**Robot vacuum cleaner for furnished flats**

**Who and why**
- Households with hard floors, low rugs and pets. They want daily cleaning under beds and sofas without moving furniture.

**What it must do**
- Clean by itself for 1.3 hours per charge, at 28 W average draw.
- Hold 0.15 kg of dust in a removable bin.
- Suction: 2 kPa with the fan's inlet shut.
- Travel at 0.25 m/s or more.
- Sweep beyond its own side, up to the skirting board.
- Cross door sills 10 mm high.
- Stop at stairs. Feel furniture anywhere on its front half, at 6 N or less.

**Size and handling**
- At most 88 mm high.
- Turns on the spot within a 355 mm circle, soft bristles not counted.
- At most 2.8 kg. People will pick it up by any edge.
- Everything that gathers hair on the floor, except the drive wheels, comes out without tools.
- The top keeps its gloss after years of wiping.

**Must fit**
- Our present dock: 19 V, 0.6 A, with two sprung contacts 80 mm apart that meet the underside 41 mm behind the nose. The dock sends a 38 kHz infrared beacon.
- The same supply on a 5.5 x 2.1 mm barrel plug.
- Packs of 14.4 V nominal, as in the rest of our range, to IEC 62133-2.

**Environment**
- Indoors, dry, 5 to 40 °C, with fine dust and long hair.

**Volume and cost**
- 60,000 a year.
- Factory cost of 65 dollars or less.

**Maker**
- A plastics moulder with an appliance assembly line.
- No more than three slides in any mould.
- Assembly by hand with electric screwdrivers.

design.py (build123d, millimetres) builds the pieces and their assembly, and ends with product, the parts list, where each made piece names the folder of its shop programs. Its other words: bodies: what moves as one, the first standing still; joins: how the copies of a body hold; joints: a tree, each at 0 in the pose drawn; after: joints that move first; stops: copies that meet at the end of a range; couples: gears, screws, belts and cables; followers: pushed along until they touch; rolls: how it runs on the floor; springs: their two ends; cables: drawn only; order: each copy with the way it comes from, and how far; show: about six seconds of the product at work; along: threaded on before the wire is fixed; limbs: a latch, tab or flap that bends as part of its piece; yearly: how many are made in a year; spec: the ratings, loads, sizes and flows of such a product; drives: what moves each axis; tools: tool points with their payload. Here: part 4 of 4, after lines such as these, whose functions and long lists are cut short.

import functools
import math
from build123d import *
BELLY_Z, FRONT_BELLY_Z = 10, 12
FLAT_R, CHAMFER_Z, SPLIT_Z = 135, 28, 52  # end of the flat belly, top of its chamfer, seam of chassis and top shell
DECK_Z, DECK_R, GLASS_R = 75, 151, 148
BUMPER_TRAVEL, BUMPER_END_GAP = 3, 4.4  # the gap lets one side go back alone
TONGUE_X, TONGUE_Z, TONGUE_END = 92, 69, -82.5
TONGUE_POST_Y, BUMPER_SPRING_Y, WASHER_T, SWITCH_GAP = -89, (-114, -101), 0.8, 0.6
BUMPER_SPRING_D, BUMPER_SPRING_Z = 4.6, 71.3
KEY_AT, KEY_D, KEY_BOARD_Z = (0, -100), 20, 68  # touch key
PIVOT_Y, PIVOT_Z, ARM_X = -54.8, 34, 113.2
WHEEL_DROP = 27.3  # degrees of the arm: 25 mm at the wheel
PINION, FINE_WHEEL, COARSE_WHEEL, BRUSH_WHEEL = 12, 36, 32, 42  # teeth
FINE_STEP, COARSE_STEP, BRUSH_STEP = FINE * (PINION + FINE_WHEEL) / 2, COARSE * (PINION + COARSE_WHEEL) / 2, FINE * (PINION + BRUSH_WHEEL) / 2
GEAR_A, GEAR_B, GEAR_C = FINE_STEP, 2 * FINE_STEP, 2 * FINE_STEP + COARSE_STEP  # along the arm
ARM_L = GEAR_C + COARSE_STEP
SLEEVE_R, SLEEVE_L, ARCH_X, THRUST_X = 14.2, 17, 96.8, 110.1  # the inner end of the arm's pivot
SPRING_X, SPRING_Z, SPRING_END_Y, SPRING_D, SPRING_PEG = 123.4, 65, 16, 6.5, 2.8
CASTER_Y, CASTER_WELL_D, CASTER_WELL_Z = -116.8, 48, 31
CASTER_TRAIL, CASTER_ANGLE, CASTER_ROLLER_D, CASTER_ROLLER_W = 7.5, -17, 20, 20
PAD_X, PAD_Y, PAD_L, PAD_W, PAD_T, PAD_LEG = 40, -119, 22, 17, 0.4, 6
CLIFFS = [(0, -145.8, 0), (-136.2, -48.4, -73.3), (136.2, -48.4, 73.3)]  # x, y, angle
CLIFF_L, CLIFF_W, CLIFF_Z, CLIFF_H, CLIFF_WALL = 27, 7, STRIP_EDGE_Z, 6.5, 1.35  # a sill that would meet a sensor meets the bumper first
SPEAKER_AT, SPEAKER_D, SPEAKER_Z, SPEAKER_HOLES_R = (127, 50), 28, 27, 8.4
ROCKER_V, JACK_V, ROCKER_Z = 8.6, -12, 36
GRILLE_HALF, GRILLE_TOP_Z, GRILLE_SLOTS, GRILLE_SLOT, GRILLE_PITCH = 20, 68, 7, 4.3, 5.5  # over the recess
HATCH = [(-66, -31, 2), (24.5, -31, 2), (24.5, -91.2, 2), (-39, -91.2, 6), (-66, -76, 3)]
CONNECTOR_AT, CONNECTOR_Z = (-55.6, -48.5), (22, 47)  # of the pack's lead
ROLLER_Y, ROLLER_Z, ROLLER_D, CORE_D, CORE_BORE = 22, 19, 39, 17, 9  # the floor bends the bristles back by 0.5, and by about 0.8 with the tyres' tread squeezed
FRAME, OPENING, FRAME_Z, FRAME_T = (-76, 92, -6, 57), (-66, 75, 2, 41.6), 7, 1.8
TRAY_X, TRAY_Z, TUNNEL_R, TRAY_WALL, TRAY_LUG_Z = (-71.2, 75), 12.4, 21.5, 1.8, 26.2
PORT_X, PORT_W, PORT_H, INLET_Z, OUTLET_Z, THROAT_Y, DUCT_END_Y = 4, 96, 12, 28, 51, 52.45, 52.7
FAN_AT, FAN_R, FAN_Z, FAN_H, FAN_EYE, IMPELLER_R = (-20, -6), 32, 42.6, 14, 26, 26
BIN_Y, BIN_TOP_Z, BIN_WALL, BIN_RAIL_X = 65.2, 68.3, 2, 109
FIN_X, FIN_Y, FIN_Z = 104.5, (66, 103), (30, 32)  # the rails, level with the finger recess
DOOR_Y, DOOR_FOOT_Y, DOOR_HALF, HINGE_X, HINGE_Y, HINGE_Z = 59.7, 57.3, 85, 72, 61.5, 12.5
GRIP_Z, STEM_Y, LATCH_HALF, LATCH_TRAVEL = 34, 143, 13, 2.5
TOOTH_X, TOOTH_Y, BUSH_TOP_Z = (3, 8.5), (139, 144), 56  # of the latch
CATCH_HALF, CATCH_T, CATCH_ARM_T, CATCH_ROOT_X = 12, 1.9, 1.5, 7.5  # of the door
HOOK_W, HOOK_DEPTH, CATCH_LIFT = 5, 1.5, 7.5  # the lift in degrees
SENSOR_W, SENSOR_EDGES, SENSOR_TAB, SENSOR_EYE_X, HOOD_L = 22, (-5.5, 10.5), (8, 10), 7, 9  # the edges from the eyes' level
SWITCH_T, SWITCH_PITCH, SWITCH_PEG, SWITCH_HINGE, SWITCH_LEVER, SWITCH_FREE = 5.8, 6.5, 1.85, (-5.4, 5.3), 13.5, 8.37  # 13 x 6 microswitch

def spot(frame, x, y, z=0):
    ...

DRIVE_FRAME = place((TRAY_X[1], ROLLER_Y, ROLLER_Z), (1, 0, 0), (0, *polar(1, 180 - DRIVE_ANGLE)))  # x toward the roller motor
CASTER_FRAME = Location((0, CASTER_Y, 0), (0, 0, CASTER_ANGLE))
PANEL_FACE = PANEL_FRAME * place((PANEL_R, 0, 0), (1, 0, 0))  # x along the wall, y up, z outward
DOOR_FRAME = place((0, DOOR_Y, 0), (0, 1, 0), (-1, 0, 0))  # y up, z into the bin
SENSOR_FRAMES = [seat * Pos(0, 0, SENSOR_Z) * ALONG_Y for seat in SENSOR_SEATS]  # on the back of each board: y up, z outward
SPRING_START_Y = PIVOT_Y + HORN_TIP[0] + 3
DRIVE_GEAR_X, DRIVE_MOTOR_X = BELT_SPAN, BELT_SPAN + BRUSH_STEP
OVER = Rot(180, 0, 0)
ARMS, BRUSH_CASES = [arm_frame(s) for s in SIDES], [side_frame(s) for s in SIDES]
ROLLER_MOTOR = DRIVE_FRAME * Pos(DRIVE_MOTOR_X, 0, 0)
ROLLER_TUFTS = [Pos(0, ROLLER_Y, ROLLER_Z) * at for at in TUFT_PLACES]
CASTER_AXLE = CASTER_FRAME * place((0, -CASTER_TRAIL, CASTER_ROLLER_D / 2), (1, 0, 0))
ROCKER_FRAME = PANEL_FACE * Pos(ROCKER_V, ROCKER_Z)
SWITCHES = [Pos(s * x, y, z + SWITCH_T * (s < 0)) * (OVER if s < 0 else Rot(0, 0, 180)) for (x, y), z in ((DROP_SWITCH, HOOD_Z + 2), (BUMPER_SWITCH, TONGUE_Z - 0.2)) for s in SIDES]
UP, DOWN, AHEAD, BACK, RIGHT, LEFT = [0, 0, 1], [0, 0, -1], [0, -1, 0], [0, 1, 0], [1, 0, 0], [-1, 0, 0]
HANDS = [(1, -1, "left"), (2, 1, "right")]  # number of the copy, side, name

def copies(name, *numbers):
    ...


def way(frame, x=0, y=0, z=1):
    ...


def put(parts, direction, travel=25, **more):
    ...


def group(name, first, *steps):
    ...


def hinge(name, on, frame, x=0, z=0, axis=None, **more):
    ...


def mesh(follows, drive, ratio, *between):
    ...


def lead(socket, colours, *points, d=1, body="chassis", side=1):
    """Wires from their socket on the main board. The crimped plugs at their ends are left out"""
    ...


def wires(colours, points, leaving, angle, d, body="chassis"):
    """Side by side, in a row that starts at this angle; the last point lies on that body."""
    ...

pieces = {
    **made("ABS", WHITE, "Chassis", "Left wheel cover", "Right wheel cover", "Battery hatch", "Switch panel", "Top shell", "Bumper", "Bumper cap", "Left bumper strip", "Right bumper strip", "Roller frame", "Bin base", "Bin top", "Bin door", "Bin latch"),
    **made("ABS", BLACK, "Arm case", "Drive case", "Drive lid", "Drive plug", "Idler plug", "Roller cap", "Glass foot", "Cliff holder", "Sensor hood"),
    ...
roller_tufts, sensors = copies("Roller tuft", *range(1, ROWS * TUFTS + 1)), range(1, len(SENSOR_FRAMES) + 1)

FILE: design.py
bodies = {
    "chassis": ["Chassis-1"],
    "bumper": ["Bumper-1", "Bumper window-1", "Bumper cap-1", "Left bumper strip-1", "Right bumper strip-1", *copies("Strip screw", *range(1, 9))],
    "caster": ["Caster dome-1", "Caster stem-1", "Caster pin-1"],
    "caster roller": ["Caster roller-1"],
    "roller": ["Roller pulley-1", "Pulley bearing inner-1", "Lid bearing inner-1", "Roller core-1", *roller_tufts, "Drive plug-1", "Idler plug-1", "Roller pin-1", "Cap bearing inner-1"],
    "pulley gear": ["Pulley gear-1"],
    "roller motor": ["Roller motor shaft-1", "Roller pinion-1"],
    "fan": ["Fan impeller-1"],
    "rocker": ["Rocker-1"],
    "bin": ["Bin base-1", "Bin top-1", "Door gasket-1", "Latch spring-1", *copies("Hinge pin", 1, 2), *copies("Bin screw", 1, 2, 3, 4)],
    "latch": ["Bin latch-1", "Latch screw-1", "Latch washer-1"],
    "door": ["Bin door-1", "Inlet flap-1", "Pleated filter-1", "Filter foam-1", "Filter grid-1"],
}
joins = [
    *[join for n in (1, 2, 3) for join in ([f"Cliff holder-{n}", "Chassis-1", "snap"], [f"Cliff window-{n}", f"Cliff holder-{n}", "glue"])],
    *[[f"Sensor hood-{n}", f"Sensor board-{n}", "glue"] for n in sensors],
    ["Rocker housing-1", "Switch panel-1", "snap"], ["Speaker-1", "Chassis-1", "glue"],
    *[[foot, "Top glass-1", "glue"] for foot in copies("Glass foot", 1, 2, 3, 4)], *[[part, "Battery-1", "glue"] for part in ("Battery pad-1", "Battery pad-2", "Battery ribbon-1")],
    ["Bumper window-1", "Bumper-1", "glue"], ["Bumper cap-1", "Bumper-1", "weld"],
    ["Caster stem-1", "Caster dome-1", "press"], ["Caster pin-1", "Caster dome-1", "snap"], ["Caster stem-1", "Chassis-1", "snap"],
    ["Roller pinion-1", "Roller motor shaft-1", "press"], ["Pulley bearing outer-1", "Drive case-1", "press"], ["Roller pulley-1", "Pulley bearing inner-1", "press"],
    ["Lid bearing outer-1", "Drive lid-1", "press"], ["Roller pulley-1", "Lid bearing inner-1", "press"],
    *[[tuft, "Roller core-1", "press"] for tuft in roller_tufts],  # each is anchored by a staple that bites into its hole
    ["Drive plug-1", "Roller core-1", "glue"], ["Idler plug-1", "Roller core-1", "glue"],
    ["Roller pin-1", "Idler plug-1", "press"], ["Roller pin-1", "Cap bearing inner-1", "press"], ["Cap bearing outer-1", "Roller cap-1", "press"],
    ["Scraper lip-1", "Roller frame-1", "press"], ["Roller frame-1", "Chassis-1", "snap"],
    ["Fan gasket-1", "Fan-1", "glue"],
    ["Port gasket-1", "Roller tray-1", "glue"], ["Port gasket-2", "Fan duct-1", "glue"], ["Port gasket-3", "Chassis-1", "glue"], ["Port gasket-4", "Chassis-1", "glue"],
    ["Door gasket-1", "Bin base-1", "glue"], ["Door gasket-1", "Bin top-1", "glue"], ["Filter grid-1", "Bin door-1", "snap"],
    ["Inlet flap-1", "Bin door-1", "glue"],  # along its top edge only
]
joints = [
    {"name": "bumper", "type": "slide", "on": "chassis", "moves": "bumper", "at": [0, TONGUE_POST_Y, TONGUE_Z + 1], "axis": BACK, "range": [0, BUMPER_TRAVEL]},
    hinge("caster", "chassis", CASTER_FRAME, z=CASTER_WELL_Z + 4),
    hinge("caster roller", "caster", CASTER_AXLE),
    hinge("roller", "chassis", DRIVE_FRAME, z=2.5),
    hinge("pulley gear", "chassis", DRIVE_FRAME, DRIVE_GEAR_X, 6),
    hinge("roller motor", "chassis", ROLLER_MOTOR),
    hinge("fan", "chassis", Pos(*FAN_AT, FAN_Z), axis=UP),
    hinge("rocker", "chassis", ROCKER_FRAME, z=1, axis=way(ROCKER_FRAME, 0, 1, 0), range=[0, 20], holds_by=["Rocker housing-1", "Rocker-1"]),
    {"name": "bin", "type": "slide", "on": "chassis", "moves": "bin", "at": [0, sum(FIN_Y) / 2, sum(FIN_Z) / 2], "axis": BACK, "range": [0, 110], "comes_out": True, "after": {"latch": LATCH_TRAVEL}},
    {"name": "latch", "type": "slide", "on": "bin", "moves": "latch", "at": [0, STEM_Y, GRIP_Z + 7], "axis": DOWN, "range": [0, LATCH_TRAVEL]},
    hinge("door", "bin", Pos(0, HINGE_Y, HINGE_Z), axis=RIGHT, range=[0, 90], after={"latch": LATCH_TRAVEL, "bin": 110, "door catch": CATCH_LIFT}, holds_by=["Bin top-1", "Bin door-1"]),
]
couples = [
    {"follows": "pulley gear", "drive": "roller", "between": ["Pulley gear-1", "Roller pulley-1"], "belt": "Belt-1"},
    mesh("roller motor", "pulley gear", -BRUSH_WHEEL / PINION, "Roller pinion-1", "Pulley gear-1"),
]
drives = [  # the peaks are those that the drivers' current limits allow
    {"joint": "roller", "by": ["Roller motor-1", "Roller motor shaft-1"], "rated": 0.035, "peak": 0.11, "speed": 8400},
    {"joint": "fan", "by": ["Fan-1", "Fan impeller-1"], "rated": 0.008, "peak": 0.015, "speed": 117000},
]
stops = [
    {"joint": "bumper", "at": 0, "between": ["Bumper cap-1", "Top shell-1"]}, {"joint": "bumper", "at": BUMPER_TRAVEL, "between": ["Bumper-1", "Top shell-1"]},
    {"joint": "latch", "at": 0, "between": ["Latch washer-1", "Bin base-1"]}, {"joint": "latch", "at": LATCH_TRAVEL, "between": ["Bin latch-1", "Bin base-1"]},
]
springs = [{"copy": "Latch spring-1", "from": ["bin", [0, STEM_Y, BUSH_TOP_Z]], "to": ["latch", [0, STEM_Y, BIN_TOP_Z + BIN_WALL]]}]
followers, units, cables = [], [], []
SENSOR_WIRES, sensor_pads = "white green yellow black red", [spot(frame, 0, SENSOR_EDGES[1] - 2.5) for frame in SENSOR_FRAMES[1::2]]

for n, s, hand in HANDS:
    arm, case, out, inward, Hand = ARMS[n - 1], BRUSH_CASES[n - 1], [s, 0, 0], [-s, 0, 0], hand.title()
    arm_screws, long_pins, side_gears, gear_pins = copies("Arm screw", *range(4 * n - 3, 4 * n + 1)), copies("Long pin", 2 * n - 1, 2 * n), copies("Side gear", 2 * n - 1, 2 * n), copies("Gear pin", 2 * n - 1, 2 * n)
    tufts = copies(f"{Hand} tuft", 1, 2, 3)
    bodies |= {
        f"{hand} arm": [f"Arm case-{n}", f"{Hand} arm lid-1", f"Wheel motor-{n}", f"Axle bearing outer-{n}", f"Short pin-{n}", *long_pins, *arm_screws, *copies("Motor screw", 2 * n - 1, 2 * n)],
        f"{hand} wheel": [f"Wheel hub-{n}", f"Tyre-{n}", f"Wheel axle-{n}", f"Axle gear-{n}", f"Axle bearing inner-{n}"],
        f"{hand} third gear": [f"Third gear-{n}"], f"{hand} second gear": [f"Second gear-{n}"], f"{hand} first gear": [f"First gear-{n}"],
        f"{hand} wheel motor": [f"Wheel motor shaft-{n}", f"Motor pinion-{n}"],
        f"{hand} brush": [f"Brush shaft-{n}", f"Brush hub-{n}", f"Brush arms-{n}", f"Felt washer-{n}", *tufts],
        f"{hand} lower gear": side_gears[:1], f"{hand} upper gear": side_gears[1:],
        f"{hand} brush motor": [f"Brush motor shaft-{n}", f"Motor pinion-{n + 2}"],
        f"{hand} drop switch": [f"Microswitch lever-{n}"], f"{hand} bumper switch": [f"Microswitch lever-{n + 2}"],
    }
    joins += [
        [f"Charging pad-{n}", "Chassis-1", "stake"],
        [f"Motor pinion-{n}", f"Wheel motor shaft-{n}", "press"], [f"Motor pinion-{n + 2}", f"Brush motor shaft-{n}", "press"],
        [f"Axle bearing outer-{n}", f"Arm case-{n}", "press"], [f"Wheel axle-{n}", f"Axle bearing inner-{n}", "press"],
        [f"Wheel axle-{n}", f"Wheel hub-{n}", "press"], [f"Tyre-{n}", f"Wheel hub-{n}", "press"],
        [f"Brush hub-{n}", f"Brush shaft-{n}", "snap"], *[[f"Brush arms-{n}", insert, "overmould"] for insert in (f"Brush hub-{n}", *tufts)],
        [f"Hinge pin-{n}", "Bin base-1", "press"],
    ]
    joints += [
        hinge(f"{hand} arm", "chassis", arm, z=-SLEEVE_L / 2, axis=LEFT, range=[0, WHEEL_DROP], lifted=True, after={f"{hand} brush": 50 * (s < 0)}),
        hinge(f"{hand} wheel", f"{hand} arm", arm, ARM_L, axis=RIGHT),
        *[hinge(f"{hand} {name}", f"{hand} arm", arm, x, 5, RIGHT) for name, x in (("third gear", GEAR_C), ("second gear", GEAR_B), ("first gear", GEAR_A), ("wheel motor", 0))],
        *[hinge(f"{hand} {name}", "chassis", case, k * BRUSH_STEP, z) for k, (name, z) in enumerate((("brush", 20), ("lower gear", 25), ("upper gear", 29), ("brush motor", 34)))],
        *[hinge(f"{hand} {name}", "chassis", SWITCHES[k] * Pos(*SWITCH_HINGE, SWITCH_T / 2) * OVER, range=[0, 10.5]) for name, k in (("drop switch", n - 1), ("bumper switch", n + 1))],
    ]
    couples += [
        mesh(f"{hand} third gear", f"{hand} wheel", -COARSE_WHEEL / PINION, f"Third gear-{n}", f"Axle gear-{n}"),
        mesh(f"{hand} second gear", f"{hand} third gear", -COARSE_WHEEL / PINION, f"Second gear-{n}", f"Third gear-{n}"),
        mesh(f"{hand} first gear", f"{hand} second gear", -FINE_WHEEL / PINION, f"First gear-{n}", f"Second gear-{n}"),
        mesh(f"{hand} wheel motor", f"{hand} first gear", -FINE_WHEEL / PINION, f"Motor pinion-{n}", f"First gear-{n}"),
        mesh(f"{hand} lower gear", f"{hand} brush", -BRUSH_WHEEL / PINION, side_gears[0], f"Brush shaft-{n}"),
        mesh(f"{hand} upper gear", f"{hand} lower gear", -BRUSH_WHEEL / PINION, side_gears[1], side_gears[0]),
        mesh(f"{hand} brush motor", f"{hand} upper gear", -BRUSH_WHEEL / PINION, f"Motor pinion-{n + 2}", side_gears[1]),
    ]
    drives += [
        {"joint": f"{hand} wheel", "by": [f"Wheel motor-{n}", f"Wheel motor shaft-{n}"], "rated": 0.15, "peak": 0.45, "speed": 505},
        {"joint": f"{hand} brush", "by": [f"Brush motor-{n}", f"Brush motor shaft-{n}"], "rated": 0.05, "peak": 0.16, "speed": 800},
    ]
    stops += [{"joint": f"{hand} arm", "at": 0, "between": [f"Arm case-{n}", "Chassis-1"]}, {"joint": f"{hand} arm", "at": WHEEL_DROP, "between": [f"Arm case-{n}", f"{Hand} wheel cover-1"]}]
    followers += [
        {"joint": f"{hand} drop switch", "between": [f"Microswitch lever-{n}", f"{Hand} arm lid-1"], "toward": -1},
        {"joint": f"{hand} bumper switch", "between": [f"Microswitch lever-{n + 2}", "Bumper cap-1"], "toward": -1},
    ]
    springs += [
        {"copy": f"Wheel spring-{n}", "from": [f"{hand} arm", [s * SPRING_X, SPRING_START_Y, SPRING_Z]], "to": ["chassis", [s * SPRING_X, SPRING_END_Y, SPRING_Z]]},
        {"copy": f"Bumper spring-{n}", "from": ["bumper", [s * TONGUE_X, BUMPER_SPRING_Y[0], BUMPER_SPRING_Z]], "to": ["chassis", [s * TONGUE_X, BUMPER_SPRING_Y[1], BUMPER_SPRING_Z]]},
    ]
    units += [
        group(f"{hand} wheel", f"Wheel hub-{n}", put(f"Tyre-{n}", out)),
        group(f"{hand} axle", f"Axle gear-{n}", put(f"Wheel axle-{n}", out)),
        group(f"{hand} wheel module", f"Arm case-{n}", put([f"Axle bearing inner-{n}", f"Axle bearing outer-{n}"], out), put([f"Wheel motor-{n}", f"Wheel motor shaft-{n}"], inward, 30), put(f"Motor pinion-{n}", out),
              put(copies("Motor screw", 2 * n - 1, 2 * n), out), put([f"Short pin-{n}", *long_pins], out), put(f"First gear-{n}", out), put(f"Second gear-{n}", out),
              put(f"@{hand} axle", out, 35), put(f"Third gear-{n}", out), put(f"{Hand} arm lid-1", out), put(arm_screws, out), put(f"@{hand} wheel", inward, 30)),
        group(f"{hand} brush motor", f"Side gear lid-{n}", put([f"Brush motor-{n}", f"Brush motor shaft-{n}"], UP), put(copies("Motor screw", 2 * n + 3, 2 * n + 4), DOWN), put(f"Motor pinion-{n + 2}", DOWN)),
        group(f"{hand} brush drive", f"Side gear case-{n}", put(gear_pins, UP), put(f"Brush shaft-{n}", UP, 30), put(side_gears[0], UP), put(side_gears[1], UP), put(f"@{hand} brush motor", UP)),
        group(f"{hand} brush", [f"Brush hub-{n}", *tufts], put(f"Brush arms-{n}", DOWN)),
    ]
    cables += [
        *lead(f"{hand} wheel", "red black blue white yellow", (69, -69, 68), (75, -60, 65), (77, PIVOT_Y, 55), (77.5, PIVOT_Y, 48), (79.5, PIVOT_Y, 44), body=f"{hand} arm", side=s),
        *lead(f"{hand} drop", "green black", (69, -56, 67.5), (78, -48, 63), (100, -47.5, 58.5), (114, -46.5, 58), (118.3, -40, 58), (120, -32, 58), (124.5, -30, 58), (127.5, -33.5, 58), side=s),
        *lead(f"{hand} cliff", "red black yellow", (60, -82, 67.5), (70, -84, 64), (88, -82, 56), (120, -77, 42), (132, -68, 36), (136, -51, 29), (*CLIFFS[2][:2], CLIFF_Z + CLIFF_H + 1), side=s),
        *lead(f"{hand} bumper", "blue black", (49, -78, 67.8), (69, -76.5, 67.8), (77, -81, 65), (80, -92, 57), (86, -102, 46), (97, -102, 40), (105, -93, 46), (102, -80, 58), (96.5, -70.5, 62), (95, -68, 66), (95, -68.5, 71), side=s),
        *lead(f"{hand} front sensor", SENSOR_WIRES, (8, -129, 67.8), (12, -133, 66), (17.5, -134, 58), (21, -134.4, 52), sensor_pads[0], side=s),
        *lead(f"{hand} corner sensor", SENSOR_WIRES, (43, -106, 68), (56, -109, 68.3), (67, -110.5, 66.5), (72, -111.5, 58), (73.8, -113.7, 51.8), sensor_pads[1], side=s),
        *lead(f"{hand} side sensor", SENSOR_WIRES, (68, -47, 67.6), (77, -41, 67.6), (90, -30, 69), (104, -28, 70.2), (123, -26, 71), (131, -22, 67), (133.6, -21.2, 57), (134.8, -21.3, 51.6), sensor_pads[2], side=s),
        *lead(f"{hand} brush", "red black", (43, -95, 68), (47, -97, 68.6), (50.7, -98, 67.3), side=s),
        *lead(f"{hand} pad", "black" if s < 0 else "red", (43, -119, 67.5), (47.5, -120, 62), (47, -122, 48), (42, -126, 28), (PAD_X + 2 * s, PAD_Y - PAD_W / 2, 17.8), side=s),
    ]

# Rails: the pack gives 14.4 V, 5 A at most, through a fuse and the rocker to the motor drivers; a step-down converter gives 3.3 V, 1 A to the logic and
# sensors; the dock gives 19 V, 0.6 A through the pads or the jack to a charger chip ahead of the rocker, which starts by itself, trickles a flat pack,
# charges with 0.5 A to 16.8 V and watches the pack's thermistor.
# Wheel motors: one DRV8870 bridge each, held to 0.6 A; their leads carry the encoders too ("wheel"). Side brushes: a MOSFET with a shunt each, cut off at 0.3 A ("brush").
# Roller: a MOSFET with a shunt, cut off at 2 A or after 3 s over 1 A, behind a 0.9 A resettable fuse ("roller"). The 12 V motors run on pulses.
# Fan: 14.4 V, 1.4 A, with speed input and tacho ("fan"). Speaker: class D amplifier ("speaker").
# Inputs: drop switches, which stop the drives ("drop"), bumper switches ("bumper"), cliff sensors ("cliff"), six wall and dock sensors ("sensor"), touch key ("key").
# The leads of the bumper switches and the key hang in loops, so that they are plugged in with the top held 100 above its place.
# There are no brakes and no stop button; the rocker cuts all drives ("switch").
cables += [
    *lead("battery", "black white red", (-53, -41, 63), (-53.5, -33, 63), (-54, -31, 57.5), (-54.5, -38, 55.6), (-54.5, -45, 55.4), (-54.6, -48.5, 51.5), (*CONNECTOR_AT, CONNECTOR_Z[1]), d=1.4),
    *wires("black white red", [(*CONNECTOR_AT, CONNECTOR_Z[0]), (-55.8, -53, 17.5), (-56.4, -60, 20), (-56.6, -62, 36), (-56.6, -67, 42), (-56.6, -71, 36), (-56, -69, 25), (-51, -66, 22)], DOWN, 0, 1.4),
    *lead("switch", "red red", (-40, -32, 62), (-52, -27, 60), (-66, -24, 52), (-78, -18, 42), (-80, 0, 36), (-81, 30, 36), (-92, 43.5, 38), (-112, 43.5, 40), spot(ROCKER_FRAME, -3.5, 0, -18), d=1.4),
    *lead("switch", "black yellow", (-42, -33, 65), (-54, -26, 63), (-65, -21, 50), (-75, -17, 39), (-77.5, 0, 33), (-78.5, 31, 33), (-91, 46.5, 34), (-108, 48, 35), (-114, 60, 38), spot(PANEL_FACE, JACK_V, ROCKER_Z, -13)),
    *lead("fan", "red black blue yellow", (22, -44, 68), (24, -37, 60), (23, -28, 44), (19, -19, 37.5), (4, -12, 37.5), (-9, -9, 40)),
    *lead("roller", "red black", (34, -44, 68), (31, -34, 65), (30, -24, 59), (34.6, -20, 57)),
    *lead("speaker", "white black", (54, -44, 67.5), (70, -32, 66.6), (80, -12, 67.4), (82, 30, 66), (92, 44, 60), (110, 44.5, 48), (122, 48, 38), (*SPEAKER_AT, SPEAKER_Z + 5)),
    *lead("key", "red black white green", (0, -74, 67.6), (-12, -66, 68), (-14, -44, 67.5), (-15, -35, 65), (-22, -29.5, 64), (-29, -35, 65), (-28, -46, 67.5), (-25, -66, 68), (-17, -77, 68), (-7, -82, 66), (-1, -86.5, 63), (0, -91.5, 63), (0, -94, KEY_BOARD_Z)),
    *lead("nose cliff", "red black yellow", (-28, -130, 67.8), (-22, -138, 66), (-11, -143, 61), (-3, -145, 52), (0, -145.8, 34), (0, CLIFFS[0][1], CLIFF_Z + CLIFF_H + 1)),
]

order = [
    *units,
    group("caster roller", "Caster roller-1", put("Caster pin-1", way(CASTER_AXLE), 40)),
    group("caster", "Caster dome-1", put("Caster stem-1", UP), put("@caster roller", DOWN)),
    *[group(f"cliff sensor {n}", f"Cliff holder-{n}", put(f"Cliff window-{n}", DOWN)) for n in (1, 2, 3)],
    *[group(f"sensor {n}", f"Sensor board-{n}", put(f"Sensor hood-{n}", way(frame))) for n, frame in zip(sensors, SENSOR_FRAMES)],
    group("drive lid", "Drive lid-1", put(["Lid bearing inner-1", "Lid bearing outer-1"], LEFT)),
    group("switch panel", "Switch panel-1", put(["Rocker housing-1", "Rocker-1"], way(PANEL_FACE)), put("Jack-1", way(PANEL_FACE)), put("Jack nut-1", way(PANEL_FACE, z=-1))),
    group("roller drive", "Drive case-1", put(["Pulley bearing inner-1", "Pulley bearing outer-1"], LEFT), put(["Roller motor-1", "Roller motor shaft-1"], LEFT), put(copies("Motor screw", 9, 10), RIGHT),
          put("Roller pinion-1", RIGHT), put("Gear pin-5", RIGHT), put("Pulley gear-1", RIGHT), put("Belt-1", RIGHT), put("Roller pulley-1", RIGHT), put("@drive lid", RIGHT), put(copies("Drive screw", 1, 2, 3), RIGHT)),
    group("tray", "Roller tray-1", put("@roller drive", RIGHT, 50), put(copies("Tray screw", 5, 6), RIGHT), put("Port gasket-1", BACK)),
    group("fan", ["Fan-1", "Fan impeller-1"], put("Fan gasket-1", UP)),
    group("duct", "Fan duct-1", put("Duct lid-1", UP), put("Port gasket-2", BACK)),
    group("roller cap", "Roller cap-1", put(["Cap bearing inner-1", "Cap bearing outer-1"], RIGHT)),
    group("roller", "Roller core-1", *[put(tuft, way(at), 4) for tuft, at in zip(roller_tufts, ROLLER_TUFTS)], put("Drive plug-1", RIGHT), put("Idler plug-1", LEFT), put("Roller pin-1", LEFT), put("@roller cap", LEFT)),
    group("frame", "Roller frame-1", put("Scraper lip-1", DOWN)),
    group("door", "Bin door-1", *[put(part, BACK) for part in ("Inlet flap-1", "Pleated filter-1", "Filter foam-1", "Filter grid-1")]),
    group("bin", "Bin base-1", put("Door gasket-1", AHEAD), put("@door", AHEAD, 30), put("Hinge pin-1", LEFT), put("Hinge pin-2", RIGHT), put("Latch spring-1", UP), put("Bin latch-1", UP, 45), put("Latch washer-1", DOWN), put("Latch screw-1", DOWN),
          put("Bin top-1", UP), put(copies("Bin screw", 1, 2, 3, 4), DOWN, 60)),
    group("bumper", "Bumper-1", put("Bumper window-1", BACK, 60), put("Bumper cap-1", UP)),
    group("glass", "Top glass-1", put(copies("Glass foot", 1, 2, 3, 4), DOWN)),
    group("top", "Top shell-1", put("@bumper", UP, 65), put(copies("Bumper spring", 1, 2), UP), put(copies("Tongue washer", 1, 2), UP), put(copies("Tongue screw", 1, 2), UP),
          put(["Microswitch-3", "Microswitch lever-3"], UP), put(["Microswitch-4", "Microswitch lever-4"], UP), put("Key board-1", UP), put("Key lens-1", UP), put("@glass", UP), put(copies("Foot screw", 1, 2, 3, 4), DOWN, 60)),
    group("battery", "Battery-1", put("Battery pad-1", AHEAD), put(["Battery pad-2", "Battery ribbon-1"], BACK)),
    {"put": ["Chassis-1"]},
    put(copies("Cliff board", 1, 2, 3), DOWN), *[put(f"@cliff sensor {n}", DOWN) for n in (1, 2, 3)], put(copies("Charging pad", 1, 2), DOWN),
    put("@switch panel", UP, 50), put("Speaker-1", UP, 50), put(copies("Microswitch", 1) + copies("Microswitch lever", 1), UP), put(copies("Microswitch", 2) + copies("Microswitch lever", 2), UP),
    put("@caster", DOWN, 45),
    put("@left wheel module", DOWN, 70), put("@right wheel module", DOWN, 70), put(["Left wheel cover-1", "Right wheel cover-1"], DOWN),
    put(copies("Cover screw", *range(1, 7)) + copies("Edge screw", 1, 2), DOWN), put(copies("Wheel spring", 1, 2), UP),
    put("@tray", UP, 70), put(copies("Tray screw", 1, 2, 3, 4), UP, 55),
    put("@left brush drive", UP, 70), put("@right brush drive", UP, 70), put(copies("Side drive screw", *range(1, 7)), UP, 50),
    put("Exhaust duct-1", UP, 40), put("@fan", UP, 40), put(copies("Fan screw", 1, 2), UP, 35), put("Exhaust lid-1", UP), put("@duct", UP), put(copies("Duct screw", *range(1, 6)), UP), put(copies("Port gasket", 3, 4), BACK, 110),
    *[put(f"@sensor {n}", UP, 50) for n in sensors], put("Main board-1", UP), put(copies("Board screw", 1, 2, 3, 4), UP),
    put("@bin", BACK, 110), put("@top", UP, 70), put(copies("Shell screw", *range(1, 7)), DOWN, 65),
    put("Left bumper strip-1", DOWN), put("Right bumper strip-1", DOWN), put(copies("Strip screw", *range(1, 9)), DOWN),
    {"put": ["@roller"], "turn": {"at": [TRAY_X[1] + 1, ROLLER_Y, ROLLER_Z - 3], "axis": BACK, "angle": -7}, "path": [[-6.5, 0, -0.8], [0, 0, -40]]},
    {"put": ["@frame"], "turn": {"at": [0, FRAME[2], FRONT_BELLY_Z], "axis": RIGHT, "angle": -10}, "path": [[0, 1.6, 0], [0, 0, -25]]},
    put(copies("Felt washer", 1, 2), DOWN), put("@left brush", DOWN), put("@right brush", DOWN),
    put("Battery connector-1", DOWN, 50), put("@battery", DOWN, 50),
    {"put": ["Battery hatch-1"], "turn": {"at": [0, HATCH[0][1], FRONT_BELLY_Z], "axis": RIGHT, "angle": 12}, "path": [[0, -1.8, 0], [0, 0, -20]]}, put(copies("Cover screw", 7, 8), DOWN),
]


def sweeping(turns):
    """The brushes sweep inward, and the roller throws the dirt back to the throat."""
    return {"left brush": 360 * turns, "right brush": -360 * turns, "roller": 1080 * turns, "fan": 1800 * turns}


product = {
    "name": "Robot vacuum cleaner",
    "yearly": 60000,
    "pieces": pieces,
    "bodies": bodies,
    "joins": joins,
    "joints": joints,
    "stops": stops,
    "couples": couples,
    "followers": followers,
    "springs": springs,
    "drives": drives,
    "tools": [{"on": "Bin base-1", "at": [0, 100, 30], "payload_kg": 0.15}],
    "limbs": [
        {"name": "door catch", "of": "Bin top-1", "box": [[-CATCH_HALF - 1, DOOR_Y - 9, BIN_TOP_Z], [CATCH_ROOT_X - 0.1, BIN_Y - 0.4, DECK_Z]], "at": [CATCH_ROOT_X - 0.1, DOOR_Y + 1, BIN_TOP_Z + BIN_WALL + CATCH_ARM_T / 2], "axis": BACK,
         "range": [0, CATCH_LIFT], "after": {"latch": LATCH_TRAVEL, "bin": 110}},
        {"name": "inlet flap", "of": "Inlet flap-1", "box": [[-60, INLET_Z - 2, -1], [60, INLET_Z + PORT_H, 1]], "at": spot(DOOR_FRAME, 0, INLET_Z + PORT_H, 2.05), "axis": RIGHT, "range": [0, 60]},
    ],
    "rolls": {"along": AHEAD, "wheels": [["left wheel", "Tyre-1"], ["right wheel", "Tyre-2"]]},
    "cables": cables,
    "order": order,
    "show": [
        {"move": {"rocker": 20}, "seconds": 0.3},
        {"move": {"roll": 80, "caster": 180 - CASTER_ANGLE, "inlet flap": 55, **sweeping(1)}, "seconds": 0.8},
        {"move": {"roll": 500, "caster roller": -2400, **sweeping(4)}, "seconds": 1.8, "steady": True},
        {"move": {"roll": 503, "bumper": BUMPER_TRAVEL, **sweeping(4.5)}, "seconds": 0.3},
        {"move": {"roll": 250, "bumper": 0, "caster": -CASTER_ANGLE, "caster roller": -3800, **sweeping(7)}, "seconds": 1.3},
        {"move": {"inlet flap": 0, "latch": LATCH_TRAVEL}, "seconds": 0.3},
        {"move": {"bin": 110}, "seconds": 0.8},
        {"move": {"bin": 0}, "seconds": 0.7},
        {"move": {"latch": 0}, "seconds": 0.2},
    ],
    "spec": {"grams": 2500, "volts": 14.4, "watts": 28, "run_hours": 1.3,
             "flows": [{"of": "air", "bar": 0.02, "in": [PORT_X, THROAT_Y - 6, INLET_Z + PORT_H / 2], "out": spot(PANEL_FACE, 0, (SPLIT_Z + GRILLE_TOP_Z) / 2, 3.5), "open": {"inlet flap": 55}, "bore": 4}]},
}
